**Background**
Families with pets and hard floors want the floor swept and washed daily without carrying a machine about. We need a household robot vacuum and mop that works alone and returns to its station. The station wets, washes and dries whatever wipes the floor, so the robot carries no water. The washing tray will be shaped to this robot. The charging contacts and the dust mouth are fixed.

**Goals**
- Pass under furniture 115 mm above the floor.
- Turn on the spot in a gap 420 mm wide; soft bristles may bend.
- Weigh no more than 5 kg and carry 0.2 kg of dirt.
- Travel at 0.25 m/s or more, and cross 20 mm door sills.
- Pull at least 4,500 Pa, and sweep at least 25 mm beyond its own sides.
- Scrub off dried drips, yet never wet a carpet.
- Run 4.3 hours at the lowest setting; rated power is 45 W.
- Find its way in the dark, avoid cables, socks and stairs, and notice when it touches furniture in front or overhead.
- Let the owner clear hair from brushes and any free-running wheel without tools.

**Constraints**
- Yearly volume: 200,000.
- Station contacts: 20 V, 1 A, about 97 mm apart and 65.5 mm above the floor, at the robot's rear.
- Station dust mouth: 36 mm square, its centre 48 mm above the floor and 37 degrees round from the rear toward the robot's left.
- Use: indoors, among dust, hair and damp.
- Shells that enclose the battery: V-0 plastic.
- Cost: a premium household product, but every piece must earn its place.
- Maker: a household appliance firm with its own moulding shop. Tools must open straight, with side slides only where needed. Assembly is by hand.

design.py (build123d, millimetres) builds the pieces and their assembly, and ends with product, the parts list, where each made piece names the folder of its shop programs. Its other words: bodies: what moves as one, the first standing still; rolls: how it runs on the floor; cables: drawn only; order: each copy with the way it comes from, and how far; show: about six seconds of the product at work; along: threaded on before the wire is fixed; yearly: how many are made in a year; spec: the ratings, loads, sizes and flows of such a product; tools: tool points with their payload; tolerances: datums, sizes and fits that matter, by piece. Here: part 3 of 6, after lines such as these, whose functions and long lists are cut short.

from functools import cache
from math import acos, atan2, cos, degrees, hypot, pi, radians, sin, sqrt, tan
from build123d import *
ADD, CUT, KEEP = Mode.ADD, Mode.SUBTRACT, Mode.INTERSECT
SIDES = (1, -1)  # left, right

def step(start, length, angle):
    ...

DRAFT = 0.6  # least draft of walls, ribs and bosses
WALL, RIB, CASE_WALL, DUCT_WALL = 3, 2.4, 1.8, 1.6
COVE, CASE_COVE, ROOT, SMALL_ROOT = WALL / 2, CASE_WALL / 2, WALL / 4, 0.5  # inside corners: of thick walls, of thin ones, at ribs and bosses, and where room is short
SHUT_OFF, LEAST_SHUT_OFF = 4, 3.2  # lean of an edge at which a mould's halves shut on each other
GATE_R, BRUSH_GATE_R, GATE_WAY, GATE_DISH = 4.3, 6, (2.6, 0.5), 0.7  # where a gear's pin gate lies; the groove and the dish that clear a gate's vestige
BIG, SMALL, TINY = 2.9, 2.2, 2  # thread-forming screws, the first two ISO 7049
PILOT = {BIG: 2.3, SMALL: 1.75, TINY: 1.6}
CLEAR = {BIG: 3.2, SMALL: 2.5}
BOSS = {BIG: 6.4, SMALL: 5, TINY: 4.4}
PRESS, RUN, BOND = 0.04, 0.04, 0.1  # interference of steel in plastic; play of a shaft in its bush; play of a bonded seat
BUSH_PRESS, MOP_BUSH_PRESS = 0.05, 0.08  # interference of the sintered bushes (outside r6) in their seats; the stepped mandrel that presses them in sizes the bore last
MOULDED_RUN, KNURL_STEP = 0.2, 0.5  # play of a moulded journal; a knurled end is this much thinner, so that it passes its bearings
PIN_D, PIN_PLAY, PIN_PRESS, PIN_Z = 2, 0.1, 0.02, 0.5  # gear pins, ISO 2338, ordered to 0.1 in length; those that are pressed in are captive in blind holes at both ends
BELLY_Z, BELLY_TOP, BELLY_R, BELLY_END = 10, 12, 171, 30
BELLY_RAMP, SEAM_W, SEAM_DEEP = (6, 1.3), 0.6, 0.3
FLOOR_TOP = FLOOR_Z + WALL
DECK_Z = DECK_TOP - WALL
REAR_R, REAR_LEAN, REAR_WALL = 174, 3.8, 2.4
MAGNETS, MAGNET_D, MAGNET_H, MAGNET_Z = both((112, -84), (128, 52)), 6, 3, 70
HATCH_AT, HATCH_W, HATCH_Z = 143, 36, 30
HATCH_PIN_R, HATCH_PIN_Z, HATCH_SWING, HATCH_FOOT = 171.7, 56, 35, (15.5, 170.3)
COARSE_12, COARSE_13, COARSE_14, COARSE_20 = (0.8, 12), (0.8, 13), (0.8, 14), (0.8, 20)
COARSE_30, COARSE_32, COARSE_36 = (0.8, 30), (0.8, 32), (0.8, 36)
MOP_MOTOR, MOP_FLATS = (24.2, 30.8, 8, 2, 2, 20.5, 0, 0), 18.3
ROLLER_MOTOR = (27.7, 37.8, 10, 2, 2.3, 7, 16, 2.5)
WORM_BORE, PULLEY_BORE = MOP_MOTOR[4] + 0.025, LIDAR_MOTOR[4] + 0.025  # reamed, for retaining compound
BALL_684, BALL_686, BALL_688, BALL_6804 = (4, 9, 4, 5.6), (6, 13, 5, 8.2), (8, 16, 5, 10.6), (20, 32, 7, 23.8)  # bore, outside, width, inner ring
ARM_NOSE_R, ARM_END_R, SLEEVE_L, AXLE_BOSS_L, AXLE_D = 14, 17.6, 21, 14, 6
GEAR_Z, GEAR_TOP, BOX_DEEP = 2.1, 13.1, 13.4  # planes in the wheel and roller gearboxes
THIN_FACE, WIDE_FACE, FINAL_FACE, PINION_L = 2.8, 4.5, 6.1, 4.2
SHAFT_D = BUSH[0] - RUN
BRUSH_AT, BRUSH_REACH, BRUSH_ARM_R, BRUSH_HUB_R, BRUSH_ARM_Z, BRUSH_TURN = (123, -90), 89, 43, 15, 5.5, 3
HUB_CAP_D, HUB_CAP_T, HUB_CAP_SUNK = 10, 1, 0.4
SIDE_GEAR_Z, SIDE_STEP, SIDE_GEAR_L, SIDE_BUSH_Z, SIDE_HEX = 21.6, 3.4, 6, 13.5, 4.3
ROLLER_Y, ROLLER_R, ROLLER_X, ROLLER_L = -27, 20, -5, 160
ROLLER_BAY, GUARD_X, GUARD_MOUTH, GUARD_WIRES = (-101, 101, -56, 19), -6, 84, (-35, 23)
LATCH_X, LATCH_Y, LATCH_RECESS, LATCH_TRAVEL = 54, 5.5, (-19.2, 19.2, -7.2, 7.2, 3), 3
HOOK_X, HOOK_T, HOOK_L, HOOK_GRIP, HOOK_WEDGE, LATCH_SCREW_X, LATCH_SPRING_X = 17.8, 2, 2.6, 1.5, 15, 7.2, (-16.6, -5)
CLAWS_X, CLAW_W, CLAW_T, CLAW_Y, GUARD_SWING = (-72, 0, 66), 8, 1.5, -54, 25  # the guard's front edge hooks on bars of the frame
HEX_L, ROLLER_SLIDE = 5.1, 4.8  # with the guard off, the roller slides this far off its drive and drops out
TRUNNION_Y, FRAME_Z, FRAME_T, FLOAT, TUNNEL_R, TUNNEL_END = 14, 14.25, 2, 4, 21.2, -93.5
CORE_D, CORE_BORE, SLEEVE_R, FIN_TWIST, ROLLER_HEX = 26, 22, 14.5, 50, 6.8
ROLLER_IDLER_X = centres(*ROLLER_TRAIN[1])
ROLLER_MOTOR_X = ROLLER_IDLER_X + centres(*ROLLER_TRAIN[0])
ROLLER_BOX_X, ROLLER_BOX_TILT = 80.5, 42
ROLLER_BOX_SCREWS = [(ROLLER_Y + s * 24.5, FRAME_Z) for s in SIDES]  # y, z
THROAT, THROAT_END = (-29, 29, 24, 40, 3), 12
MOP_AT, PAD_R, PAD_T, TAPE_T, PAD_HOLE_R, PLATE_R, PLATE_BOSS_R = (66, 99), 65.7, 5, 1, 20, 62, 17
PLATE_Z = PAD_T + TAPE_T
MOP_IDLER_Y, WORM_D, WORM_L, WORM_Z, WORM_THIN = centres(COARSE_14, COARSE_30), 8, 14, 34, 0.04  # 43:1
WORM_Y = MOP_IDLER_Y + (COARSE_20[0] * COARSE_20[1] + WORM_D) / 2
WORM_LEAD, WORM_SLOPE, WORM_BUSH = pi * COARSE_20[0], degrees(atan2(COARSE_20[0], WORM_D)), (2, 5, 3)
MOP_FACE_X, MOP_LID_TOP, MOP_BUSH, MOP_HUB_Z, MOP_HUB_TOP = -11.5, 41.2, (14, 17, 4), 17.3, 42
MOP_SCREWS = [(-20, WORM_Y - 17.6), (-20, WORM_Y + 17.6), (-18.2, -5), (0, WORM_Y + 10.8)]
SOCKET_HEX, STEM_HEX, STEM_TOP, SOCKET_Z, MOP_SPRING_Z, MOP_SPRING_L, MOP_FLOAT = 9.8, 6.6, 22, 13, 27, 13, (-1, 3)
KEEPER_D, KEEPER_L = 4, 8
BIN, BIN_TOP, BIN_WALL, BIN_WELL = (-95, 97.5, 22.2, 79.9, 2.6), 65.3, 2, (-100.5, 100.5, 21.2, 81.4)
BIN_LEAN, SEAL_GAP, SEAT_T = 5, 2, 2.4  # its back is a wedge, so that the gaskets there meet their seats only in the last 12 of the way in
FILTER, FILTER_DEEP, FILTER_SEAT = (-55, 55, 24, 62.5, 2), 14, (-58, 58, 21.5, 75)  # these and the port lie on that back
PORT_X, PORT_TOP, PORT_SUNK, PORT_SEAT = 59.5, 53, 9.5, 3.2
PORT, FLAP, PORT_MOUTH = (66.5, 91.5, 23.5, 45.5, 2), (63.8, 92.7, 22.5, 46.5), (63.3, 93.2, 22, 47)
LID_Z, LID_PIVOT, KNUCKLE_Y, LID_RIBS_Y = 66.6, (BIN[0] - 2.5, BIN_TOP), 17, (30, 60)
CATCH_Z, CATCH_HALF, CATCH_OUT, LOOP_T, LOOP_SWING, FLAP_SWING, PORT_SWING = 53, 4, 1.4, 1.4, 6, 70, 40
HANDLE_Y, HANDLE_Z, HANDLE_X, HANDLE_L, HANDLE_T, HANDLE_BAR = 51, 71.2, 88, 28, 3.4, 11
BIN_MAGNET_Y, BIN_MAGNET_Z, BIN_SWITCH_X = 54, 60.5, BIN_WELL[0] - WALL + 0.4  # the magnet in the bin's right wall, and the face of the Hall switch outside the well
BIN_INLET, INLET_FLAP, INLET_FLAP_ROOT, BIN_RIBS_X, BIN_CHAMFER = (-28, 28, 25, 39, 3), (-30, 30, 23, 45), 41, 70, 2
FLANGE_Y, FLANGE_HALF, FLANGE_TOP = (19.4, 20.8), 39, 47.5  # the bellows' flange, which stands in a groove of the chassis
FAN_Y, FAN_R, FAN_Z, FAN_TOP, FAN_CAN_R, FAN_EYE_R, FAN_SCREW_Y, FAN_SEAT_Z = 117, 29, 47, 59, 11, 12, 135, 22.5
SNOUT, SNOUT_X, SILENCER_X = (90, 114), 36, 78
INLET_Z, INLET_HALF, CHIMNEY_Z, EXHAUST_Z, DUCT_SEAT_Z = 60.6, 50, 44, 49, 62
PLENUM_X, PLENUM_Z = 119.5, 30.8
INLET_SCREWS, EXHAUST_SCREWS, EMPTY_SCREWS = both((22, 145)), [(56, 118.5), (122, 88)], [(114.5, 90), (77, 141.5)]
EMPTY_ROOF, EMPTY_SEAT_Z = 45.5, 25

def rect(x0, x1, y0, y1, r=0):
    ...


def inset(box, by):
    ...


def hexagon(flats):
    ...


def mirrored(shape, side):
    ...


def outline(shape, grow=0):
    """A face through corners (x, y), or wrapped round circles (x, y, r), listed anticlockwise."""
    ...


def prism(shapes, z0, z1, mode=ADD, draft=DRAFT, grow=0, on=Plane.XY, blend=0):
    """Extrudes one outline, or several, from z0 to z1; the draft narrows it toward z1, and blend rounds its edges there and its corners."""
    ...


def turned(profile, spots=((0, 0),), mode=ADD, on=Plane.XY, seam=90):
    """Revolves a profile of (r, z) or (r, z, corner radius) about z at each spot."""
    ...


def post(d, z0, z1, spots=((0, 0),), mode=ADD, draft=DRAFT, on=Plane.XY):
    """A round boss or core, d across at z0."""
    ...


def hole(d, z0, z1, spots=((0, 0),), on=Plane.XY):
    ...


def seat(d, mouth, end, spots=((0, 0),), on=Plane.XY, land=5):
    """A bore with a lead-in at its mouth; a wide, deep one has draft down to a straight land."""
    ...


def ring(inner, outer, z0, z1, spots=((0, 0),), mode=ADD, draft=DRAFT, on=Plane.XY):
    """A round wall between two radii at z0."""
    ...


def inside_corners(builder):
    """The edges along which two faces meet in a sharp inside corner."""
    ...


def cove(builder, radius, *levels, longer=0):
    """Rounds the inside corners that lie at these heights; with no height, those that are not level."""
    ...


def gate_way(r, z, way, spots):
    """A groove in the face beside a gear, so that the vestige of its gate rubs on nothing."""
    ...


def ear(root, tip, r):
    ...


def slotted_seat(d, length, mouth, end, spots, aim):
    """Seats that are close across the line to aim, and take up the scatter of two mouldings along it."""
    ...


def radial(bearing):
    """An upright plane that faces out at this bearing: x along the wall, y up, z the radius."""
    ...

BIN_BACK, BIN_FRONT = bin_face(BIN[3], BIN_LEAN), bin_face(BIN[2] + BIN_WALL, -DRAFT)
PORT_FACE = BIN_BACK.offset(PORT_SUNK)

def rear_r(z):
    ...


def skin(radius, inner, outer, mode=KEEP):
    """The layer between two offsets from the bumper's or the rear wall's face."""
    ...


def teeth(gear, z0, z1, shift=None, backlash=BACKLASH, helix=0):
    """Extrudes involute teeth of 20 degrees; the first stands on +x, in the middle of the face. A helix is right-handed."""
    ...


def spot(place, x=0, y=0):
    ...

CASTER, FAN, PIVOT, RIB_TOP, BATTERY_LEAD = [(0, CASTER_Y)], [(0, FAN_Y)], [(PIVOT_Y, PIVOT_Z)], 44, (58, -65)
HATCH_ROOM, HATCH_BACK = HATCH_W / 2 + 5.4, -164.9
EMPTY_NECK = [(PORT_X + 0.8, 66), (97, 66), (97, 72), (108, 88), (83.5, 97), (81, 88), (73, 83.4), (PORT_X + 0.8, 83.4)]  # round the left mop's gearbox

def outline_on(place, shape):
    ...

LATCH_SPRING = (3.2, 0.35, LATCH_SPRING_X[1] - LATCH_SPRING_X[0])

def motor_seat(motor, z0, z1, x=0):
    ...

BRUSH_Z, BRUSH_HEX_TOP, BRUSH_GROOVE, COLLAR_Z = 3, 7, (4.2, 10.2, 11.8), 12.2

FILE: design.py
BRUSH_ARMS, TUFT_D, TUFT_ROOT = (0, 120, 240), 2.4, 6


def make_brush_hub(drilled=True):
    finger = SHAFT_D / 2 + 0.15
    with BuildPart() as hub:
        turned([(0, BRUSH_Z), (7, BRUSH_Z), (BRUSH_HUB_R, BRUSH_ARM_Z), (BRUSH_HUB_R - 0.1, BELLY_Z - 0.5), (BRUSH_HUB_R - 1.6, BELLY_Z - 0.5),
                (BRUSH_HUB_R - 1.7, BRUSH_ARM_Z + 1.3), (7, BRUSH_Z + 1.8), (4.6, BRUSH_Z + 1.8), (4.5, BRUSH_HEX_TOP), (0, BRUSH_HEX_TOP)], seam=30)
        for bearing in BRUSH_ARMS:
            turned([(0, 9), (1.8, 9), (1.8, BRUSH_ARM_R - 8), (2.3, BRUSH_ARM_R - 7), (2.2, BRUSH_ARM_R), (0, BRUSH_ARM_R)], [(0, BRUSH_ARM_Z)],
                   on=radial(bearing), seam=0)
            if drilled:
                hole(TUFT_D, BRUSH_ARM_R - TUFT_ROOT, BRUSH_ARM_R, [(0, BRUSH_ARM_Z)], radial(bearing))
        prism(hexagon(SIDE_HEX + 0.1), BRUSH_Z, BRUSH_HEX_TOP, CUT, 0)
        # Two fingers click into the shaft's groove, and let go at a pull of about 7 N
        low, high = BRUSH_GROOVE[1] - 0.05, BRUSH_GROOVE[2] - 0.1
        barb = [(finger, BRUSH_HEX_TOP), (finger + 0.9, BRUSH_HEX_TOP), (finger + 0.8, high), (finger - 0.05, high), (finger - 0.5, low + 0.85),
                (finger - 0.5, low + 0.5), (finger, low)]
        prism([mirrored(barb, s) for s in SIDES], -0.9, 0.9, draft=0, on=Plane.XZ)
        prism(rect(-finger, finger, -1.2, 1.2), BRUSH_Z, BRUSH_HEX_TOP, CUT, 0)
        hole(HUB_CAP_D + BOND, BRUSH_Z, BRUSH_Z + HUB_CAP_SUNK)
    return hub.part


def make_hub_cap():
    with BuildPart() as cap:
        turned([(0, 0), (HUB_CAP_D / 2, 0, 0.5), (HUB_CAP_D / 2, HUB_CAP_T), (0, HUB_CAP_T)])
    return cap.part


def make_tuft():
    """A bundle of bristles that fans out and bends down to the floor."""
    with BuildPart() as tuft:
        post(TUFT_D - 0.05, BRUSH_ARM_R - TUFT_ROOT, BRUSH_ARM_R + 0.5, [(0, BRUSH_ARM_Z)], draft=0, on=Plane.XZ)
        for reach, width, thick, z in ((0.2, 3, 3, BRUSH_ARM_Z), (9, 4, 2.4, 2.8), (20, 6.4, 1.2, 0.7), (BRUSH_REACH - BRUSH_ARM_R, 11, 1, 0.6)):
            strands = [(width * (k / 10 - 0.5), z + thick * (0.5 if k % 2 else 0.25)) for k in range(11)]
            with BuildSketch(Plane.XZ.offset(BRUSH_ARM_R + reach)):
                Polygon((-width / 2, z - thick / 2), (width / 2, z - thick / 2), *strands[::-1], align=None)
        loft(ruled=True)
    return tuft.part


# ---------------------------------------------------------------- mops

MOP_PLAN = [[(0, 0, 15.2)], rect(MOP_FACE_X, -MOP_FACE_X, 0, WORM_Y + 7.2, 2)]
MOP_ROOM = [[(0, 0, 13.5)], rect(MOP_FACE_X + CASE_WALL, -MOP_FACE_X - CASE_WALL, 2, WORM_Y + 5.4, 1)]
IDLER, IDLER_Z, IDLER_FACE, PINION_FACE, MOP_TEETH = [(0, MOP_IDLER_Y)], 22.3, 4, 6.5, (22.5, 28.5)
WORM_X = MOP_FACE_X + 3
WORM_BUSH_X, SPIGOTS, SPIGOT_D, SPIGOT_SLOT = WORM_X + WORM_L + 0.05, MOP_SCREWS[2:], 5, 0.6


MOP_TAIL_X, MOP_TAIL_D = MOP_FACE_X - MOP_MOTOR[1] - 0.1, 17


def mop_half(end):
    # Case or lid, parted on the worm's axis, with half the motor's cradle
    way = 1 if end > WORM_Z else -1
    can, tail = MOP_MOTOR[0] / 2 + 0.02, MOP_TAIL_X
    prism(MOP_PLAN, WORM_Z, end)
    with BuildPart() as cradle:
        prism(rect(tail - CASE_WALL, MOP_FACE_X + 1.6, WORM_Y - 16, WORM_Y + 16), WORM_Z, WORM_Z + way * (MOP_FLATS / 2 + CASE_WALL))
        post(2 * (can + CASE_WALL), -50, 0, [(WORM_Y, WORM_Z)], KEEP, 0, Plane.YZ)
    add(cradle.part)
    prism([ear(*MOP_SCREWS[:2], 3.7), ear(MOP_SCREWS[2], (0, 0), 3.7), ear(MOP_SCREWS[3], (0, WORM_Y), 3.7)], WORM_Z, WORM_Z + 2 * way, draft=0)
    prism(MOP_ROOM, WORM_Z, end - way * CASE_WALL, CUT, blend=ROOT)
    with BuildPart() as room:  # holds the can by its flats
        prism(rect(tail, MOP_FACE_X + 0.1, WORM_Y - 16, WORM_Y + 16), WORM_Z, WORM_Z + way * (MOP_FLATS / 2 + 0.02))
        post(2 * can, -50, 0, [(WORM_Y, WORM_Z)], KEEP, 0, Plane.YZ)
    add(room.part, mode=CUT)
    # A bush carries the shaft's end and takes the worm's thrust
    prism(rect(WORM_BUSH_X + 0.4, -MOP_FACE_X - 1, WORM_Y - 4.2, WORM_Y + 4.2), end - way, WORM_Z)
    hole(WORM_BUSH[1], WORM_BUSH_X, WORM_BUSH_X + WORM_BUSH[2], [(WORM_Y, WORM_Z)], Plane.YZ)
    hole(WORM_BUSH[0] + 0.6, WORM_BUSH_X, -MOP_FACE_X - CASE_WALL, [(WORM_Y, WORM_Z)], Plane.YZ)
    hole(MOP_TAIL_D, -50, tail + 1, [(WORM_Y, WORM_Z)], Plane.YZ)
    hole(MOP_MOTOR[2] + 0.2, -40, 0, [(WORM_Y, WORM_Z)], Plane.YZ)
    hole(CLEAR[BIG], WORM_Z - 2, WORM_Z + 2, MOP_SCREWS)


def make_left_mop_case():
    floor = FLOOR_TOP + CASE_WALL
    with BuildPart() as case:
        mop_half(FLOOR_TOP)
        ring(CLEAR[BIG] / 2, SPIGOT_D / 2, WORM_Z, WORM_Z + 0.8, SPIGOTS, draft=0)  # bring the lid's bush in line
        post(MOP_BUSH[1] + 3.5, FLOOR_TOP, MOP_HUB_Z - 1.2)
        cove(case, SMALL_ROOT, FLOOR_TOP)
        cove(case, ROOT, WORM_Z - MOP_FLATS / 2 - CASE_WALL)  # at the root of the cradle, and up the sides of cradle and bush block
        fillet([edge for edge in inside_corners(case) if edge.bounding_box().size.Z > 10 and (edge @ 0.5).Y < WORM_Y], SMALL_ROOT)
        fillet([edge for edge in inside_corners(case) if edge.bounding_box().size.Z > 8 and abs((edge @ 0.5).X - MOP_FACE_X) < 0.2], SMALL_ROOT)  # round the can's shoulder
        seat(MOP_BUSH[1] - MOP_BUSH_PRESS, floor, MOP_HUB_Z)
        hole(MOP_BUSH[0] + 0.8, MOP_HUB_Z - 1.2, MOP_HUB_Z)
        post(5, floor, IDLER_Z - 0.1, IDLER)
        hole(PIN_D - PIN_PRESS, FLOOR_TOP + PIN_Z, IDLER_Z, IDLER)
    return case.part


def make_left_mop_lid():
    under, bush_z = MOP_LID_TOP - CASE_WALL, MOP_LID_TOP - MOP_BUSH[2] - 0.2
    with BuildPart() as lid:
        mop_half(MOP_LID_TOP)
        seat(SPIGOT_D + 0.05, WORM_Z, WORM_Z + 0.8, SPIGOTS[:1])  # the spigot beside the bush locates the lid; the far one only clocks it
        slotted_seat(SPIGOT_D + 0.05, SPIGOT_SLOT, WORM_Z, WORM_Z + 0.8, SPIGOTS[1:], SPIGOTS[0])
        post(MOP_BUSH[1] + 3.5, under, bush_z)
        post(MOP_BUSH[1] + 3.5, MOP_LID_TOP, MOP_LID_TOP + 1)
        seat(MOP_BUSH[1] - MOP_BUSH_PRESS, bush_z, MOP_LID_TOP - 0.2)
        hole(MOP_BUSH[0] + 0.8, bush_z, MOP_LID_TOP + 1)
        post(5, under, WORM_Z + IDLER_FACE / 2 + 0.2, IDLER)
        seat(PIN_D + 0.05, WORM_Z + IDLER_FACE / 2 + 0.2, MOP_LID_TOP - 1.1, IDLER)
    return lid.part


def make_right_mop_case():
    return mirror(make_left_mop_case(), Plane.YZ)


def make_right_mop_lid():
    return mirror(make_left_mop_lid(), Plane.YZ)


WORM_ROOT, WORM_TIP = WORM_D / 2 - 1.15 * COARSE_20[0], WORM_D / 2 + 0.8 * COARSE_20[0]
WORM_GAP = WORM_LEAD / 2 + WORM_THIN - 2 * (WORM_D / 2 - WORM_ROOT) * tan(radians(20))  # width of the groove's floor


def make_worm():
    # Single start, right-handed
    wide = WORM_GAP / 2 + (WORM_TIP + 0.1 - WORM_ROOT) * tan(radians(20))
    with BuildPart() as worm:
        post(2 * WORM_TIP, 0, WORM_L, draft=0)
        with BuildSketch(Plane.XZ, mode=Mode.PRIVATE) as groove:
            Polygon((WORM_ROOT, -WORM_GAP / 2), (WORM_TIP + 0.1, -wide), (WORM_TIP + 0.1, wide), (WORM_ROOT, WORM_GAP / 2), align=None)
        with BuildLine(mode=Mode.PRIVATE) as path:
            Helix(WORM_LEAD, WORM_LEAD, WORM_ROOT)
        turn = sweep(groove.sketch, path.line, is_frenet=True, mode=Mode.PRIVATE)
        for k in range(-1, int(WORM_L / WORM_LEAD) + 1):
            add(Pos(0, 0, k * WORM_LEAD) * turn, mode=CUT)
        hole(WORM_BORE, 0, WORM_L)
    return worm.part


def make_worm_wheel(hobbed=True):
    # Its teeth slope as the worm's thread does, and run in grease
    length = WORM_Z + IDLER_FACE / 2 - IDLER_Z
    with BuildPart() as gear:
        if hobbed:
            teeth(COARSE_20, 0, IDLER_FACE, 0, WORM_THIN, helix=WORM_SLOPE)
        else:
            post(COARSE_20[0] * (COARSE_20[1] + 1.7), IDLER_FACE, 0)
        post(13.6, IDLER_FACE, length - PINION_FACE, draft=3)
        teeth(COARSE_14, length - PINION_FACE, length)
        ring(2.4, 5, 0, length - PINION_FACE - 1.8, mode=CUT, draft=1)
        for end in (0, length):
            post(PIN_D + 2 * PIN_PLAY, end, length / 2, mode=CUT)
    return gear.part


def make_mop_gear():
    # The hollow output
    journal, low, high = (MOP_BUSH[0] - MOULDED_RUN) / 2, FLOOR_TOP + CASE_WALL + 0.1, MOP_LID_TOP - MOP_BUSH[2] - 0.3
    with BuildPart() as gear:
        teeth(COARSE_30, *MOP_TEETH)
        ring(7, 9.3, MOP_TEETH[1], MOP_TEETH[0] + 2, mode=CUT)
        turned([(0, MOP_HUB_Z), (journal - 0.3, MOP_HUB_Z), (journal, MOP_HUB_Z + 0.3), (journal, low), (7.75, low), (7.75, MOP_TEETH[0]),
                (7.6, high), (journal, high), (journal, MOP_HUB_TOP - 0.3), (journal - 0.3, MOP_HUB_TOP), (0, MOP_HUB_TOP)])
        prism(hexagon(SOCKET_HEX + 0.25), MOP_HUB_Z, MOP_SPRING_Z + MOP_SPRING_L, CUT, 0.5)
        hole(5.3, MOP_SPRING_Z, MOP_HUB_TOP)
    return gear.part


SOCKET_TOP = MOP_HUB_TOP - MOP_FLOAT[0]


def make_mop_socket():
    flange = MOP_HUB_Z - MOP_FLOAT[1]
    with BuildPart() as socket:
        post(13, SOCKET_Z, flange, draft=0)
        prism(hexagon(SOCKET_HEX + 0.1), flange, MOP_SPRING_Z, draft=0.5)
        post(5.1, MOP_SPRING_Z, SOCKET_TOP, draft=0.5)
        prism(hexagon(STEM_HEX + 0.3), SOCKET_Z, STEM_TOP, CUT, 0.5)
        hole(MAGNET_D + BOND, STEM_TOP, STEM_TOP + MAGNET_H)
        seat(PILOT[SMALL], SOCKET_TOP, SOCKET_TOP - 7.5)
    return socket.part


def make_mop_plate():
    top, face = PLATE_Z + WALL, 2.5
    with BuildPart() as plate:
        turned([(0, face), (PLATE_BOSS_R, face, 1), (PLATE_BOSS_R + 0.3, PLATE_Z), (PLATE_R, PLATE_Z), (PLATE_R - 0.2, 12.5, 1.2), (PLATE_R - 2.8, 12.5),
                (PLATE_R - 3, top), (PLATE_BOSS_R - 2.2, top), (PLATE_BOSS_R - 2.4, 5), (0, 5)], seam=15)
        prism([outline_on(Rot(0, 0, 30 * k), rect(3 if k % 2 else 20, PLATE_R - 1.5, -0.7, 0.7)) for k in range(12)], top - 0.5, 11.5)  # ribs
        prism([outline_on(Rot(0, 0, 30 + 60 * k), rect(2, PLATE_BOSS_R - 1, -0.7, 0.7)) for k in range(6)], 4, top - 0.5, draft=0, grow=0.02)
        ring(19.5, 21, top, 11.5)
        ring(PLATE_BOSS_R - 1.4 - SEAM_W, PLATE_BOSS_R - 1.4, face, face + SEAM_DEEP, mode=CUT)
        prism(hexagon(STEM_HEX + 0.3), 5, STEM_TOP, draft=0.5)
        seat(KEEPER_D + BOND / 2, STEM_TOP, STEM_TOP - KEEPER_L)
        post(KEEPER_D - 0.6, STEM_TOP - KEEPER_L, 5, mode=CUT)
    return plate.part


TAPE = (PLATE_BOSS_R + 0.5, PLATE_R - 1)


def make_hook_tape():
    """Glued on the plate; the pad's loop backing clings to it, and peels off for washing."""
    with BuildPart() as tape:
        ring(*TAPE, 0, TAPE_T, draft=0)
    return tape.part


def make_pad():
    with BuildPart() as pad:
        ring(PAD_HOLE_R, PAD_R, 0, PAD_T, draft=0)
    return pad.part


# ---------------------------------------------------------------- roller

ROLLER_BOX = Plane((ROLLER_BOX_X, ROLLER_Y, ROLLER_R), x_dir=(0, *step((0, 0), 1, ROLLER_BOX_TILT)), z_dir=(1, 0, 0))
ROLLER_PLAN = [(0, 0, ARM_END_R), (ROLLER_MOTOR_X, 0, 15)]
ROLLER_EARS = [tuple(ROLLER_BOX.to_local_coords(Vector(ROLLER_BOX_X, y, z)))[:2] for y, z in ROLLER_BOX_SCREWS] + [(ROLLER_MOTOR_X - 12.5, 18.6)]
FRAME_LOW, FRAME_HIGH, GUARD_Z, GUARD_REAR_Z = FRAME_Z - FRAME_T / 2, FRAME_Z + FRAME_T / 2, 3, 6
LATCHES = [Pos(GUARD_X + s * LATCH_X, LATCH_Y) * Rot(0, 0, 90 - 90 * s) for s in SIDES]
LATCH_TOP, LATCH_RAIL_Z = GUARD_REAR_Z + 1.6, GUARD_REAR_Z + 4.6
LATCH_PARTING = LATCH_TOP - SMALL_ROOT
DRIVE_ARCH = [(ROLLER_Y, 0, 11.4), (ROLLER_Y, ROLLER_R, 10.2)]
CAP_X, CAP_FOOT, LIP_Y = TUNNEL_END + 0.4 + ROLLER_SLIDE, 11, -12


def on_latches(*box):
    return [outline_on(place, rect(*box)) for place in LATCHES]


def tunnel(grow):
    with BuildPart() as body:
        prism([(ROLLER_Y, -20, TUNNEL_R + 0.6), (ROLLER_Y, ROLLER_R, TUNNEL_R)], -110, 110, draft=0, grow=grow, on=Plane.YZ)
        prism(rect(TUNNEL_END, ROLLER_BOX_X - 2.1, -80, 40), FRAME_LOW, 50, KEEP, grow=grow)
        if not grow:
            fillet([edge for edge in body.edges() if edge.bounding_box().size.X < 1 and (edge @ 0.5).Z > FRAME_HIGH], ROOT)
    return body.part


def make_roller_housing():
    x0, x1, y0, y1 = ROLLER_BAY[0] + 1, ROLLER_BAY[1] - 1, ROLLER_BAY[2] + 1, ROLLER_BAY[3] - 1
    with BuildPart() as housing:
        prism(rect(x0, x1, y0, y1), FRAME_LOW, FRAME_HIGH, draft=0)
        # Above the frame
        add(tunnel(2))
        cove(housing, ROOT, FRAME_HIGH, longer=20)
        with BuildPart(mode=CUT):  # the frame is open under the throat and beside the drive
            prism([rect(THROAT[0] - 2.6, THROAT[1] + 2.6, -6, THROAT_END + 1), rect(ROLLER_BOX_X, x1, y0, 5)], FRAME_LOW, FRAME_HIGH + ROOT, draft=0)
            add(tunnel(2), mode=CUT)
        prism(rect(THROAT[0] - 2, THROAT[1] + 2, ROLLER_Y, THROAT_END), THROAT[2] - 2, THROAT[3] + 2)
        post(BOSS[SMALL], ROLLER_BOX_X - 9, ROLLER_BOX_X, ROLLER_BOX_SCREWS, draft=0, on=Plane.YZ)
        add(tunnel(0), mode=CUT)
        seat(PILOT[SMALL], ROLLER_BOX_X, ROLLER_BOX_X - 7, ROLLER_BOX_SCREWS, Plane.YZ)
        prism(rect(*THROAT), -THROAT_END, -ROLLER_Y - 4, CUT, on=Plane.XZ)
        prism(DRIVE_ARCH, ROLLER_BOX_X - 4, ROLLER_BOX_X + 1, CUT, 0, on=Plane.YZ)
        for s in SIDES:
            post(4, s * (x1 - 3), s * (x1 + 5), [(TRUNNION_Y, FRAME_Z)], draft=0, on=Plane.YZ)
        stop = TRUNNION_Y - (FRAME_LOW - BELLY_TOP) / tan(radians(FLOAT))
        prism(rect(x0 - 4.5, x0 + 1, stop, stop + 5), FRAME_LOW, FRAME_HIGH, draft=0)  # ends the float both ways
        prism(on_latches(HOOK_X - HOOK_T - LATCH_TRAVEL - 0.5, HOOK_X + HOOK_L - HOOK_GRIP, -3.5, 3.5)
              + on_latches(LATCH_SCREW_X - 4.6, LATCH_SCREW_X + 5.6, -4.6, 4.6), FRAME_LOW, FRAME_HIGH, CUT, 0)  # for the hooks, and for the driver
        prism([rect(x - CLAW_W / 2 - 0.3, x + CLAW_W / 2 + 0.3, y0 - 1, CLAW_Y + 7) for x in CLAWS_X], FRAME_LOW, FRAME_HIGH + CLAW_T + 0.5, CUT, 0)
        for x in CLAWS_X:
            post(FRAME_T, x - CLAW_W / 2 - 0.3, x + CLAW_W / 2 + 0.3, [(CLAW_Y, FRAME_Z)], draft=0, on=Plane.YZ)
    return housing.part


GUARD_PLAN = rect(TUNNEL_END - 2.8, ROLLER_BOX_X - 0.2, ROLLER_BAY[2] + 1, ROLLER_BAY[3] - 1)
GUARD_BELLY = [(ROLLER_BAY[2] - 1, 10), (-42, GUARD_Z), (-8, GUARD_Z), (-4, GUARD_REAR_Z), (14, GUARD_REAR_Z), (ROLLER_BAY[3] + 1, 10), (ROLLER_BAY[3] + 1, 20),
               (ROLLER_BAY[2] - 1, 20)]
GUARD_WINDOWS, GUARD_WINDOW_TOP = [rect(GUARD_X + s * x - 4, GUARD_X + s * x + 4, -1.5, 4.5, 1) for s in SIDES for x in (22, 81)], LATCH_TOP + 1.2

def make_roller_guard():
    y0, y1, plan, belly = ROLLER_BAY[2] + 1, ROLLER_BAY[3] - 1, GUARD_PLAN, GUARD_BELLY
    spring_end, spring_top = LATCH_SPRING_X[0], LATCH_TOP + LATCH_SPRING[0] + 0.3
    with BuildPart() as guard:
        prism(plan, FRAME_LOW, 0)
        prism(belly, -110, 110, KEEP, 0, on=Plane.YZ)
        with BuildPart(mode=CUT):
            prism(plan, FRAME_LOW, 0, grow=-CASE_WALL)
            prism(belly, -110, 110, KEEP, 0, -CASE_WALL, Plane.YZ)
        prism(rect(TUNNEL_END - 2, ROLLER_BOX_X - 1, -5.3, -3.7), GUARD_REAR_Z + 0.5, FRAME_LOW)  # back of the chamber
        fillet(inside_corners(guard), ROOT)
        prism(on_latches(*LATCH_RECESS), LATCH_TOP, LATCH_TOP + CASE_WALL, draft=0, grow=1.4)
        prism(on_latches(*LATCH_RECESS), GUARD_REAR_Z - 1, LATCH_TOP, CUT, 0, blend=SMALL_ROOT)
        # Rails for each latch's screw, and a tunnel for its spring
        prism(on_latches(spring_end - 1.2, -0.3, -3.1, 3.1), LATCH_TOP + 1, spring_top + 1.2)
        cove(guard, SMALL_ROOT, LATCH_TOP + CASE_WALL, longer=5)
        prism(on_latches(-0.5, LATCH_RECESS[1] + 1.3, -4.8, 4.8), LATCH_TOP + 1, LATCH_RAIL_Z, draft=0)
        prism(on_latches(spring_end - 0.02, -1.5, -1.8, 1.8), LATCH_TOP, spring_top, CUT, blend=SMALL_ROOT)
        prism(on_latches(1, LATCH_RECESS[1] - 0.1, -3.2, 3.2), LATCH_TOP, LATCH_RAIL_Z, CUT, 0)
        prism(GUARD_WINDOWS, GUARD_REAR_Z, GUARD_WINDOW_TOP, CUT, 0)
        ends = [GUARD_X - GUARD_MOUTH - 0.6, *GUARD_WIRES, GUARD_X + GUARD_MOUTH]
        with BuildPart(mode=CUT):
            prism([rect(a + 0.7, b - 0.7, -41, LIP_Y) for a, b in zip(ends, ends[1:])], GUARD_Z, GUARD_Z + 3, draft=0)
            prism(rect(TUNNEL_END, CAP_X + 2.6, ROLLER_Y - 1.5, ROLLER_Y + 1.5), GUARD_Z, GUARD_Z + 3, CUT, 0)
        # A rib carries the bearing cap, and stands behind it to keep the roller on its drive
        prism(rect(TUNNEL_END - 1.5, CAP_X + 2.2, ROLLER_Y - 1.1, ROLLER_Y + 1.1), GUARD_Z + 1, CAP_FOOT - 0.1)
        prism(rect(TUNNEL_END + 0.3, CAP_X - 0.1, ROLLER_Y - 1, ROLLER_Y + 1), CAP_FOOT - 0.1, ROLLER_R + 4)
        prism([rect(GUARD_X + k * 29 - 0.6, GUARD_X + k * 29 + 0.6, -50, -41) for k in range(-2, 3, 2)], 0, 9, CUT, 0)  # air slits in the ramp
        # Three claws hook on the frame's bars; swung down until its bevel lands, the guard draws back off them
        back, low, heel = CLAW_Y + FRAME_T / 2 + 0.1, FRAME_HIGH + 0.05, CLAW_Y + FRAME_T / 2 * tan(radians(GUARD_SWING / 2))
        prism([rect(x - CLAW_W / 2, x + CLAW_W / 2, y0 + 0.2, back + CLAW_T) for x in CLAWS_X], 9.2, low + CLAW_T)
        prism(rect(y0 - 1, back, FRAME_LOW, low), -110, 110, CUT, 0, on=Plane.YZ)
        prism([(heel, FRAME_LOW), (heel - 2, FRAME_LOW), (heel - 2, FRAME_LOW - 2 * tan(radians(GUARD_SWING)))], -110, 110, CUT, 0, on=Plane.YZ)
        with BuildPart(mode=CUT):  # lines that run on from the ends of the mouth
            prism([rect(x - SEAM_W / 2, x + SEAM_W / 2, y0, y1) for x in (ends[0], ends[-1] - 0.7)], 0, 10, draft=0)
            prism(belly, -110, 110, CUT, 0, -SEAM_DEEP, Plane.YZ)
        hole(21, ROLLER_BOX_X - 4, ROLLER_BOX_X, [(ROLLER_Y, ROLLER_R)], Plane.YZ)
        hole(BOSS[SMALL] + 0.4, ROLLER_BOX_X - 9.3, ROLLER_BOX_X, ROLLER_BOX_SCREWS, Plane.YZ)
        prism(rect(ROLLER_BOX_X - 9.3, ROLLER_BOX_X, y0 - 1, CLAW_Y + 2), FRAME_LOW - 0.9, FRAME_LOW, CUT, 0)  # passes under that boss as it unhooks
    return guard.part


def make_guard_latch():
    """Built with +x outward; the spring drives its wedge over the housing's frame until the guard is tight."""
    tip, wedge = HOOK_X + HOOK_L, tan(radians(HOOK_WEDGE))
    under = FRAME_HIGH + HOOK_GRIP * wedge + 0.01
    hook = [(HOOK_X - HOOK_T, LATCH_PARTING), (HOOK_X, LATCH_PARTING), (HOOK_X, under - HOOK_L * wedge), (tip, under), (tip, under + 0.5),
            (tip - 3.6, under + 4.1), (HOOK_X - HOOK_T + 0.15, under + 4.1)]
    inner = LATCH_RECESS[0] + LATCH_TRAVEL
    with BuildPart() as latch:
        prism(rect(inner, HOOK_X, -7, 7, 3), GUARD_REAR_Z, LATCH_TOP, draft=0, blend=SMALL_ROOT)
        prism(rect(-3.6, 10.4, -5.5, 5.5, 1.5), GUARD_REAR_Z, GUARD_REAR_Z - 1.4, draft=10)
        # Hook, screw boss and spring lug
        with BuildPart():
            prism(hook, -4, 4, draft=0, on=Plane.XZ)
            prism(rect(0, 30, -3, 3), LATCH_PARTING, 22, KEEP)
        post(BOSS[SMALL] + 0.6, LATCH_TOP, LATCH_RAIL_Z + 0.15, [(LATCH_SCREW_X, 0)])
        seat(PILOT[SMALL], LATCH_RAIL_Z + 0.15, LATCH_RAIL_Z - 4.9, [(LATCH_SCREW_X, 0)])
        prism(rect(LATCH_SPRING_X[1], LATCH_SPRING_X[1] + 1.8, -1.5, 1.5), LATCH_TOP, LATCH_TOP + LATCH_SPRING[0])
    return latch.part


LIP = (2 * GUARD_MOUTH - 3, 4, 2.5)


def make_guard_lip():
    with BuildPart() as lip:
        prism(rect(-LIP[0] / 2, LIP[0] / 2, 0, LIP[1]), 0, LIP[2], draft=0)
    return lip.part


BELLOWS_FOLD = THROAT_END + 3.5


def make_bellows():
    # Its fold takes the housing's float; the chassis holds its flange, so that the bin always presses its lip by 0.5
    shape = rect(THROAT[0] - 2, THROAT[1] + 2, THROAT[2] - 2, THROAT[3] + 2, 1.5)
    rings = [(THROAT_END - 4, 0, 1.2), (THROAT_END + 0.5, 0, 1.2), (BELLOWS_FOLD, 3, 1.2), (FLANGE_Y[0], -1.2, 1.2), (FLANGE_Y[1], -1.2, 1.6),
             (BIN[2] + 0.85, 0, 1.2)]  # y, bulge, wall
    with BuildPart() as bellows:
        loft([Plane.XZ.offset(-y) * outline(shape, out + wall) for y, out, wall in rings], ruled=True)
        prism(rect(-FLANGE_HALF, FLANGE_HALF, THROAT[2] - 5, FLANGE_TOP, 2), -FLANGE_Y[1], -FLANGE_Y[0], draft=0, on=Plane.XZ)
        loft([Plane.XZ.offset(-y) * outline(shape, out) for y, out, _ in rings], ruled=True, mode=CUT)
    return bellows.part


def make_roller_plate():
    # Carries the roller's motor and drive bearing
    _, outside, width, _ = BALL_688
    with BuildPart() as plate:
        prism([ROLLER_PLAN] + [ear((x if x > 10 and y > 0 else 0, 0), (x, y), 3) for x, y in ROLLER_EARS], 0, CASE_WALL, draft=0)
        post(outside + 4, 0, -width)
        cove(plate, SMALL_ROOT, 0)
        post(BOSS[SMALL], 0, -4, ROLLER_EARS[2:])
        seat(outside + BOND, -width, 0)
        hole(outside - 2, 0, CASE_WALL)
        motor_seat(ROLLER_MOTOR, 0, CASE_WALL, ROLLER_MOTOR_X)
        post(4, CASE_WALL, GEAR_Z - 0.1, [(ROLLER_IDLER_X, 0)])
        hole(PIN_D - PIN_PRESS, PIN_Z, GEAR_Z, [(ROLLER_IDLER_X, 0)])
        gate_way(GATE_R, CASE_WALL, -1, [(ROLLER_IDLER_X, 0)])
        hole(CLEAR[SMALL], 0, CASE_WALL, ROLLER_EARS[:2])
        seat(PILOT[SMALL], CASE_WALL, -4, ROLLER_EARS[2:])
    return plate.part


def make_roller_lid():
    top = BOX_DEEP + CASE_WALL
    with BuildPart() as lid:
        prism(ROLLER_PLAN, CASE_WALL, top)
        prism([ear((x if x > 10 and y > 0 else 0, 0), (x, y), 3) for x, y in ROLLER_EARS], CASE_WALL, 2 * CASE_WALL, draft=0)
        prism(ROLLER_PLAN, CASE_WALL, BOX_DEEP, CUT, grow=-CASE_WALL + 0.1, blend=ROOT)
        seat(5.1, BOX_DEEP, top)
        seat(PIN_D + 0.05, BOX_DEEP, top - 0.6, [(ROLLER_IDLER_X, 0)])
        hole(CLEAR[SMALL], CASE_WALL, 2 * CASE_WALL, ROLLER_EARS)
    return lid.part


def make_roller_gear():
    bore, _, width, _ = BALL_688
    with BuildPart() as gear:
        teeth(COARSE_36, GEAR_TOP - FINAL_FACE, GEAR_TOP)
        ring(5, 11, GEAR_TOP, GEAR_TOP - FINAL_FACE + 2.4, mode=CUT)
        post(10, GEAR_TOP - FINAL_FACE, 0)
        post(bore + PRESS, 0, -width, draft=0)
        prism(hexagon(ROLLER_HEX), -width, -width - HEX_L, draft=0.5)
        post(5, GEAR_TOP, BOX_DEEP + CASE_WALL, draft=0)
        post(3.6, -width - HEX_L, GEAR_TOP - 2, mode=CUT, draft=0.5)
    return gear.part


def make_roller_core():
    with BuildPart() as core:
        ring(CORE_BORE / 2, CORE_D / 2, -ROLLER_L / 2, ROLLER_L / 2, draft=0)
    return core.part


def chevron(outer, thick, angle):
    """A fin that winds one way up to the roller's middle and back again."""
    root = Rot(0, 0, angle) * outline(rect(SLEEVE_R - 0.7, outer, -thick / 2, thick / 2))
    return [Solid.extrude_linear_with_rotation(root, (0, 0, 0), (0, 0, s * (ROLLER_L / 2 - 1)), s * FIN_TWIST) for s in SIDES]


def wire_grooves():
    for x in GUARD_WIRES:
        ring(SLEEVE_R + 0.5, ROLLER_R + 1, x - ROLLER_X - 1.4, x - ROLLER_X + 1.4, mode=CUT, draft=0)


def make_roller_fins():
    with BuildPart() as fins:
        ring(CORE_D / 2 + 0.02, SLEEVE_R, 0.5 - ROLLER_L / 2, ROLLER_L / 2 - 0.5, draft=0)
        for k in range(3):
            add(chevron(ROLLER_R - 0.1, 1.5, 120 * k))
        wire_grooves()
    return fins.part


def make_bristle_strip():
    with BuildPart() as strip:
        add(chevron(ROLLER_R - 1.5, 2.6, 0))  # the fins wipe a hard floor, the bristles comb carpet
        hole(2 * SLEEVE_R, -ROLLER_L / 2, ROLLER_L / 2)
        wire_grooves()
    return strip.part


PLUG_L, PLUG_GAP, CAP_L = 10, 0.5, 8


def plug(hub):
    turned([(0, 0), (CORE_BORE / 2 - 0.03, 0), (CORE_BORE / 2 - 0.15, PLUG_L), (CORE_BORE / 2 - 1.7, PLUG_L), (CORE_BORE / 2 - 1.8, 1.8, ROOT),
            (hub + 0.1, 1.8, ROOT), (hub, PLUG_L), (0, PLUG_L)])


def make_drive_plug():
    with BuildPart() as part:
        plug(5.8)
        prism(hexagon(ROLLER_HEX + 0.25), 0, PLUG_L, CUT, 0.5)
    return part.part


def make_idle_plug():
    with BuildPart() as part:
        plug(4)
        post(BALL_684[3], 0, -PLUG_GAP, draft=0)  # bears on the inner ring only
        ring(7.5, 10.5, 0, -PLUG_GAP, draft=0)
        post(BALL_684[0] + 2 * BOND, -PLUG_GAP, 8 - PLUG_GAP, mode=CUT)
    return part.part


def make_bearing_cap():
    # Lies in the tunnel's end, whose straight flanks keep it from turning
    _, outside, width, _ = BALL_684
    with BuildPart() as cap:
        prism([(0, 0, TUNNEL_R - 0.15), (0, -ROLLER_R, TUNNEL_R - 0.05)], 0, 2.4, draft=0)
        prism(rect(-30, 30, -50, CAP_FOOT - ROLLER_R), 0, 3, CUT, 0)
        post(outside + 4, 2.4, CAP_L)
        cove(cap, ROOT, 2.4)
        seat(outside - PRESS, CAP_L, CAP_L - width)
        hole(outside - 2, 2, CAP_L)
    return cap.part


# ---------------------------------------------------------------- bin and air path

LID_TOP, HANDLE_SEAT = LID_Z + BIN_WALL, PIN_D + 0.04
FILTER_TABS, TAB_T = (FILTER[0] - 3, FILTER[1] + 2, FILTER[2] + 6, FILTER[3] - 18, 1), 0.9
FILTER_PLAY, FILTER_BARB, BARB_HALF = 0.15, 0.45, 7
LOOP_X, LOOP_HALF = BIN[1] + 0.2, CATCH_HALF + 4.7
LOOP_WINDOW = (LOOP_X + 0.1, BIN[1] + 3, HANDLE_Y - CATCH_HALF - 0.2, HANDLE_Y + CATCH_HALF + 0.2)
BIN_OPENINGS = [(FILTER, BIN_BACK, BIN_WALL, 0.12), (FILTER_TABS, BIN_BACK, TAB_T, 0.25), (PORT, PORT_FACE, BIN_WALL, 0)]


def bin_room(wall):
    """The bin's shape, less a wall; its back is set in at the emptying port."""
    with BuildPart() as room:
        prism(rect(*BIN[:4]), BIN_TOP, FLOOR_TOP + wall, grow=-wall)
        prism(rect(-110, 110, 0, 80), wall, -20, CUT, 0, on=BIN_BACK)
        fillet([edge for edge in room.edges() if abs((edge % 0.5).Z) > 0.9], BIN[4] - wall)
        prism([(PORT_X - 0.6, 0), (110, 0), (110, PORT_TOP), (PORT_X, PORT_TOP)], wall, -20, CUT, 0, wall, PORT_FACE)
    return room.part


def at_knuckles(near, far):
    """Where the lid's two hinges stand along their axis, as heights over the XZ plane."""
    return [(-HANDLE_Y - s * near, -HANDLE_Y - s * far) for s in SIDES]


def make_bin():
    with BuildPart() as tub:
        add(bin_room(0))
        add(bin_room(BIN_WALL), mode=CUT)
        cove(tub, BIN_WALL / 2, FLOOR_TOP + BIN_WALL)
        fillet([edge for edge in inside_corners(tub) if edge.length > 8], SMALL_ROOT)  # round the port's recess
        lead = [(BIN[2] - 1, FLOOR_TOP), (BIN[2] + 0.5 + BIN_CHAMFER, FLOOR_TOP), (BIN[2] - 1, FLOOR_TOP + 1.5 + BIN_CHAMFER)]
        prism(lead, BIN[0] - 1, BIN[1] + 1, CUT, 0, on=Plane.YZ)  # pushes the bellows' lip back as the bin goes in
        prism(rect(*BIN_INLET), -30, -15, CUT, 0, on=Plane.XZ)
        prism([rect(*ends, FLOOR_TOP + 1, FILTER_TABS[3] + 2) for ends in ((FILTER[0] - 5, FILTER[0] - 0.5), (FILTER[1] + 0.5, PORT_X - 1))],
              BIN_WALL, BIN_WALL + 0.6, on=BIN_BACK)  # behind the seats of the filter's tabs
        for opening, face, deep, grow in BIN_OPENINGS:
            prism(rect(*opening), 0, deep, CUT, BIN_LEAN + DRAFT, grow, face)
        for span in at_knuckles(KNUCKLE_Y - 5, KNUCKLE_Y - 0.1):
            prism([[(*LID_PIVOT, 2.2)], [(LID_PIVOT[0], BIN_TOP - 2.2), (BIN[0] + 0.5, BIN_TOP - 3), (BIN[0] + 0.5, BIN_TOP), LID_PIVOT]], *span, draft=0,
                  on=Plane.XZ)
        hole(PIN_D + MOULDED_RUN, 0, -100, [LID_PIVOT], Plane.XZ)
        prism(rect(BIN[1] - 1, BIN[1] + CATCH_OUT, HANDLE_Y - CATCH_HALF, HANDLE_Y + CATCH_HALF), BIN_TOP, CATCH_Z)  # the lid's loop clicks under it
        # Pocket for the magnet that works the bin's switch; it opens downward
        magnet = (BIN[0] - BOND - MAGNET_H, BIN[0] - BOND, BIN_MAGNET_Y - MAGNET_D / 2, BIN_MAGNET_Y + MAGNET_D / 2)
        mouth = BIN_MAGNET_Z - MAGNET_D / 2 - 0.1
        prism(rect(magnet[0] - 1.3, BIN[0] + 1, magnet[2] - 1.3, magnet[3] + 1.3), BIN_TOP, mouth)
        prism(rect(*magnet), mouth, BIN_MAGNET_Z + MAGNET_D / 2, CUT, grow=BOND)
    return tub.part


def make_bin_lid():
    """Hinged at one end and latched at the other; two ribs keep it flat on its gasket."""
    x, z = LID_PIVOT
    bar = [(LOOP_X + LOOP_T - 0.3, CATCH_Z - 4), (LOOP_X + LOOP_T + 0.7, CATCH_Z - 4), (LOOP_X + LOOP_T - 0.14, CATCH_Z), (LOOP_X + 0.14, CATCH_Z),
           (LOOP_X + 0.16, CATCH_Z - 1.2)]
    with BuildPart() as lid:
        prism([rect(*BIN), rect(BIN[1] - 3, LOOP_X + LOOP_T, HANDLE_Y - LOOP_HALF, HANDLE_Y + LOOP_HALF)], LID_Z, LID_TOP, draft=0)
        prism([rect(BIN[0] + 7, BIN[1] - 7, y - 0.7, y + 0.7) for y in LID_RIBS_Y], LID_Z, LID_Z - 10)
        cove(lid, BIN_WALL / 4, LID_Z)
        prism(rect(LOOP_X, LOOP_X + LOOP_T, HANDLE_Y - LOOP_HALF, HANDLE_Y + LOOP_HALF), LID_Z, CATCH_Z)
        prism(rect(*LOOP_WINDOW), CATCH_Z, LID_TOP, CUT, -LEAST_SHUT_OFF)
        prism(bar, -HANDLE_Y - LOOP_HALF + 0.2, -HANDLE_Y + LOOP_HALF - 0.2, draft=0, on=Plane.XZ)
        for span in at_knuckles(KNUCKLE_Y + 0.1, KNUCKLE_Y + 5):  # opened flat, the knuckles lie against the wall
            prism([[(x, z, 2.3)], rect(x - 2.5, x + 2.3, z, LID_TOP), rect(x, BIN[0] + 1, LID_Z, LID_TOP)], *span, draft=0, on=Plane.XZ)
        hole(HANDLE_SEAT, 0, -100, [LID_PIVOT], Plane.XZ)
        prism([mirrored(rect(HANDLE_X - 3.3, HANDLE_X - 0.2, HANDLE_Y - 3, HANDLE_Y + 3), s) for s in SIDES], LID_TOP, HANDLE_Z + 2.2)
        hole(HANDLE_SEAT, -90, 90, [(HANDLE_Y, HANDLE_Z)], Plane.YZ)
        post(3, LID_TOP, HANDLE_Z - HANDLE_T / 2, [(0, HANDLE_Y + s * (HANDLE_L - 3)) for s in SIDES])
    return lid.part


def make_bin_handle():
    with BuildPart() as handle:
        for way in SIDES:
            prism(rect(-HANDLE_X - 6, HANDLE_X + 6, HANDLE_Y - HANDLE_L, HANDLE_Y + 10, 6), HANDLE_Z, HANDLE_Z + way * HANDLE_T / 2, draft=0)
        prism([rect(-HANDLE_X, HANDLE_X, HANDLE_Y - HANDLE_L + HANDLE_BAR, HANDLE_Y + 20, 4), rect(-100, 100, HANDLE_Y, HANDLE_Y + 20)],
              HANDLE_Z - 3, HANDLE_Z + 3, CUT, 0)
        for s in SIDES:
            post(4.4, s * HANDLE_X, s * (HANDLE_X + 6), [(HANDLE_Y, HANDLE_Z)], draft=0, on=Plane.YZ)
        hole(PIN_D + 0.15, -100, 100, [(HANDLE_Y, HANDLE_Z)], Plane.YZ)
    return handle.part


FILTER_GATE_X = FILTER_TABS[1] - 0.4  # this tab ends short of its seat, which leaves room for the gate's vestige


def make_filter_frame():
    """Built on the bin's back, with z inward."""
    x0, _, y0, y1, _ = FILTER_TABS
    with BuildPart() as frame:
        prism(rect(*FILTER), 0, FILTER_DEEP, grow=-FILTER_PLAY)
        prism(rect(x0, FILTER_GATE_X, y0, y1, 1), 0, TAB_T, draft=0)  # seat in the bin's wall
        prism(rect(x0, x0 + 1.2, y0 + 1, y1 - 1), 0, -1, draft=0)
        prism(rect(x0 - 10, x0 + 1.2, y0 + 1, y1 - 1), -0.9, -1.9, draft=0)  # ear to pull it out by
        for edge, out in ((FILTER[2], -1), (FILTER[3], 1)):  # barbs that click behind the wall, with a ramp each way
            root, crest, z = edge - out * (FILTER_PLAY + 0.5), edge + out * FILTER_BARB, BIN_WALL + 0.1
            prism([(root, z - 0.5), (crest, z + 0.6), (crest, z + 0.9), (root, z + 2.7)][::out], -BARB_HALF, BARB_HALF, draft=0, on=Plane.YZ)
        prism(rect(*FILTER[:4]), FILTER_DEEP, 1.6, CUT, grow=-1.7)
        prism(rect(*FILTER[:4]), 0, 1.6, CUT, 0, -4)
    return frame.part


def make_filter():
    x0, x1, y0, y1, _ = FILTER
    front, deep, folds = FILTER_DEEP - PREFILTER_T, 9, 32
    with BuildPart() as pleats:
        fold = [(x0 + 1.85 + (x1 - x0 - 3.7) * k / folds, front - deep * (k % 2)) for k in range(folds + 1)]
        prism([(x, z - 1.2) for x, z in fold] + fold[::-1], -y1 + 1.82, -y0 - 1.82, draft=0, on=Plane.XZ)
    return pleats.part


# The seals are of soft EPDM sponge with a smooth skin, and are squeezed by about a third
GASKET_T, GASKET_W, GASKET_LAP, PORT_GASKET_W, LID_GASKET_T, SNOUT_GASKET_T = 3, 4, 1.5, 3, 2, 1.5
PREFILTER_T, PREFILTER_INSET, FLAP_T, INLET_FLAP_T = 2, 1.5, 1.5, 0.5
INLET_FLAP_AT, PORT_FLAP_AT = BIN_FRONT.offset(-INLET_FLAP_T).location, PORT_FACE.offset(-FLAP_T).location
COLLAR, COLLAR_T = (FAN_EYE_R + 1, FAN_EYE_R + 7), 2.4


def gasket(outer, inner, thickness):
    with BuildPart() as seal:
        prism(outer, 0, thickness, draft=0)
        prism(inner, 0, thickness, CUT, 0)
    return seal.part


def make_prefilter():
    with BuildPart() as foam:
        prism(inset(FILTER, PREFILTER_INSET), 0, PREFILTER_T, draft=0)
    return foam.part


def make_filter_gasket():
    """Laps over the joint between frame and bin."""
    return gasket(inset(FILTER, -GASKET_LAP), inset(FILTER, GASKET_W), GASKET_T)


def make_port_gasket():
    return gasket(inset(PORT_MOUTH, -PORT_GASKET_W), rect(*PORT_MOUTH), GASKET_T)


def make_lid_gasket():
    return gasket(inset(BIN, 0.4), inset(BIN, GASKET_W), LID_GASKET_T)


def make_port_flap():
    """Bonded along its inner edge; the robot's fan pulls it shut, and the station's blower bends it open into the duct."""
    with BuildPart() as flap:
        prism(rect(*FLAP), 0, FLAP_T, draft=0)
    return flap.part


def make_inlet_flap():
    """Bonded above the inlet, inside; the air lifts it, and it falls shut when the fan stops."""
    with BuildPart() as flap:
        prism(rect(*INLET_FLAP), 0, INLET_FLAP_T, draft=0)
    return flap.part


def ears(roots, spots):
    return [ear(root, tip, 2.8) for root, tip in zip(roots, spots)]


INLET_EARS = ears([(x * 0.7, FAN_Y + (y - FAN_Y) * 0.7) for x, y in INLET_SCREWS], INLET_SCREWS)
EXHAUST_EARS = ears([(x, SNOUT[y > FAN_Y - 15] + (-1 if y > FAN_Y else 5)) for x, y in EXHAUST_SCREWS], EXHAUST_SCREWS)
EMPTY_EARS = ears(((106, 91), (84, 139)), EMPTY_SCREWS)

def hangers(plans, spots):
    prism(plans, DUCT_SEAT_Z - DUCT_WALL, DUCT_SEAT_Z, draft=0)
    hole(CLEAR[SMALL], DUCT_SEAT_Z - DUCT_WALL, DUCT_SEAT_Z, spots)


INLET_MOUTH = (-INLET_HALF + 2.2, INLET_HALF - 2.2, CHIMNEY_Z + 2.6, FILTER[3] - GASKET_W, 2)


def make_inlet_duct():
    """The seat of the filter's gasket, a chimney, and a tray that the deck closes, from there over the fan's eye."""
    y0, y1 = BIN_WELL[3] + 0.6, SNOUT[0] - 0.3
    chimney = [(-INLET_HALF, y0), (INLET_HALF, y0), (INLET_HALF, y1), (-12, y1), (-22, y1 + 9), (-INLET_HALF, y1 + 9)]
    tray = [(-INLET_HALF + 4.6, y0 + 5.6, 2.6), (SNOUT_X - 6.6, y0 + 5.6, 2.6), (0, FAN_Y, FAN_R + 1)]
    with BuildPart() as duct:
        with BuildPart():  # hollowed round the fan
            prism(chimney, DECK_Z, CHIMNEY_Z)
            post(2 * FAN_R + 0.8, CHIMNEY_Z, INLET_Z, FAN, CUT)
        prism(tray, DECK_Z, INLET_Z)
        prism(rect(*FILTER_SEAT), -SEAL_GAP, -SEAL_GAP - SEAT_T, draft=0, on=BIN_BACK)
        prism(rect(-70, 70, 0, 80), -SEAL_GAP, 5, CUT, 0, on=BIN_BACK)
        prism(rect(-70, 70, 70, 100), DECK_Z, 90, CUT, 0)
        hangers(INLET_EARS, INLET_SCREWS)
        prism(tray, DECK_Z, INLET_Z + DUCT_WALL, CUT, grow=-DUCT_WALL, blend=ROOT)
        with BuildPart(mode=CUT):
            prism(chimney, DECK_Z, CHIMNEY_Z + DUCT_WALL, grow=-DUCT_WALL, blend=ROOT)
            post(2 * FAN_R + 3.4, CHIMNEY_Z, INLET_Z + DUCT_WALL, FAN, CUT)
        cove(duct, ROOT, longer=20)
        cove(duct, ROOT, CHIMNEY_Z, INLET_Z, longer=10)
        prism(rect(*INLET_MOUTH), -y0 - 2.5, -BIN[3] + 2, CUT, 0, on=Plane.XZ)
        hole(2 * FAN_EYE_R + 2, INLET_Z, INLET_Z + DUCT_WALL, FAN)
    return duct.part


SNOUT_FACE = (*SNOUT, EXHAUST_Z + 0.1, DECK_Z - 0.2)


def make_snout_gasket():
    return gasket(rect(*SNOUT_FACE), inset(SNOUT_FACE, 2), SNOUT_GASKET_T)


EXHAUST_WAY = [(30, SNOUT[0]), (110, SNOUT[0]), (160, 101), (140, 122.5), (110, SNOUT[1] - 0.5), (30, SNOUT[1] - 0.5)]


def make_exhaust_duct():
    """A tray that the deck closes: from the fan's snout to a well behind the grille."""
    course, well = [(max(x, SNOUT_X + 1), y) for x, y in EXHAUST_WAY], rect(PLENUM_X, 200, 0, 200)
    with BuildPart() as duct:
        prism(course, DECK_Z, EXHAUST_Z)
        with BuildPart():
            prism(course, DECK_Z, PLENUM_Z)
            prism(well, DECK_Z, PLENUM_Z, KEEP)
        hangers(EXHAUST_EARS, EXHAUST_SCREWS)
        prism(EXHAUST_WAY, DECK_Z, EXHAUST_Z + DUCT_WALL, CUT, grow=-DUCT_WALL)
        cove(duct, ROOT, EXHAUST_Z + DUCT_WALL)
        with BuildPart(mode=CUT):
            prism(EXHAUST_WAY, DECK_Z, PLENUM_Z + DUCT_WALL, grow=-DUCT_WALL)
            prism(well, DECK_Z, PLENUM_Z + DUCT_WALL, KEEP, grow=-DUCT_WALL)
        cove(duct, ROOT, PLENUM_Z + DUCT_WALL, EXHAUST_Z, longer=8)
        skin(rear_r, -REAR_WALL - 0.15, 30, CUT)
    return duct.part


SILENCER = (55, 18, 3)


def make_silencer():
    """Lines the exhaust duct's floor, and leaves the passage open."""
    with BuildPart() as foam:
        prism(rect(0, SILENCER[0], 0, SILENCER[1]), 0, SILENCER[2], draft=0)
    return foam.part


def make_emptying_duct():
    """A channel that the floor closes: from the seat of the port's gasket to a chamber behind the hatch."""
    hatch, half, back, neck_top = Rot(0, 0, HATCH_AT), HATCH_ROOM, HATCH_BACK, PORT_MOUTH[3] + PORT_SEAT + 0.9
    ends = [[spot(hatch, s * (half - 4), back - reach) for s in (-1, 1)] for reach in (2, 7)]
    course = EMPTY_NECK[:4] + ends[0] + [(84, 125)] + EMPTY_NECK[4:]
    way = EMPTY_NECK[:4] + [ends[0][0], *ends[1], ends[0][1], (84, 125)] + EMPTY_NECK[4:]
    neck = rect(0, 120, 60, SNOUT[0] - 0.6)
    with BuildPart() as duct:
        prism(course, FLOOR_TOP, EMPTY_ROOF)
        with BuildPart():  # higher where the flap swings, and the wall of the bin's well runs on over it
            prism(neck, FLOOR_TOP, neck_top)
            prism(rect(0, BIN_WELL[1] + WALL, 60, BIN_WELL[3] + 2.6), FLOOR_TOP, DECK_Z - 0.2)
            prism(rect(*BIN_WELL, 2), DECK_Z, neck_top, CUT)
            prism(course, FLOOR_TOP, DECK_Z, KEEP)
        prism(outline_on(hatch, rect(-half, half, -185, back)), FLOOR_TOP, DECK_Z - 0.2)
        prism(EMPTY_EARS, EMPTY_SEAT_Z, EMPTY_SEAT_Z + 2, draft=0)
        hole(CLEAR[SMALL], EMPTY_SEAT_Z, EMPTY_SEAT_Z + 2, EMPTY_SCREWS)
        with BuildPart(mode=CUT):
            prism(neck, FLOOR_TOP, neck_top - 2.8, grow=-DUCT_WALL)
            prism(rect(0, 200, 0, 200), FLOOR_TOP, EMPTY_ROOF - DUCT_WALL, draft=0)
            prism(way, FLOOR_TOP, neck_top, KEEP, grow=-DUCT_WALL)
            prism(rect(0, 120, 0, 80), -SEAL_GAP - 2, 20, CUT, 0, on=PORT_FACE)
        prism(rect(*PORT_MOUTH[:2], 60, 74), FLOOR_TOP, PORT_MOUTH[3] + 0.8, CUT)
        prism(rect(0, 120, 0, 80), -SEAL_GAP, 20, CUT, 0, on=PORT_FACE)
        prism(outline_on(hatch, rect(-half, half, -190, back)), FLOOR_TOP, DECK_Z - 0.2 - DUCT_WALL, CUT, grow=-DUCT_WALL)
        for reach, top, foot in ((-185, DECK_Z - 1, HATCH_PIN_Z + 1.1), (1.1 - HATCH_PIN_R, HATCH_PIN_Z + 2, HATCH_PIN_Z - 1)):  # keep the hatch pins on their ledges
            prism([outline_on(hatch, mirrored(rect(HATCH_W / 2 + 0.8, half - 1, reach, back - 1), s)) for s in SIDES], top, foot)
        cove(duct, ROOT, EMPTY_ROOF - DUCT_WALL, EMPTY_ROOF, neck_top, DECK_Z - 0.2 - DUCT_WALL, longer=15)
        cove(duct, ROOT, longer=20)
        skin(rear_r, -REAR_WALL - 0.2, 30, CUT)
    return duct.part


def make_fan_cup():
    with BuildPart() as cup:
        turned([(4, FLOOR_TOP), (FAN_CAN_R + 1.6, FLOOR_TOP, 1), (FAN_CAN_R + 1.6, 27), (FAN_CAN_R - 0.1, 27), (FAN_CAN_R - 0.1, FAN_SEAT_Z),
                (4, FAN_SEAT_Z)])
    return cup.part


def make_fan_collar():
    with BuildPart() as collar:
        ring(*COLLAR, 0, COLLAR_T, draft=0)
    return collar.part
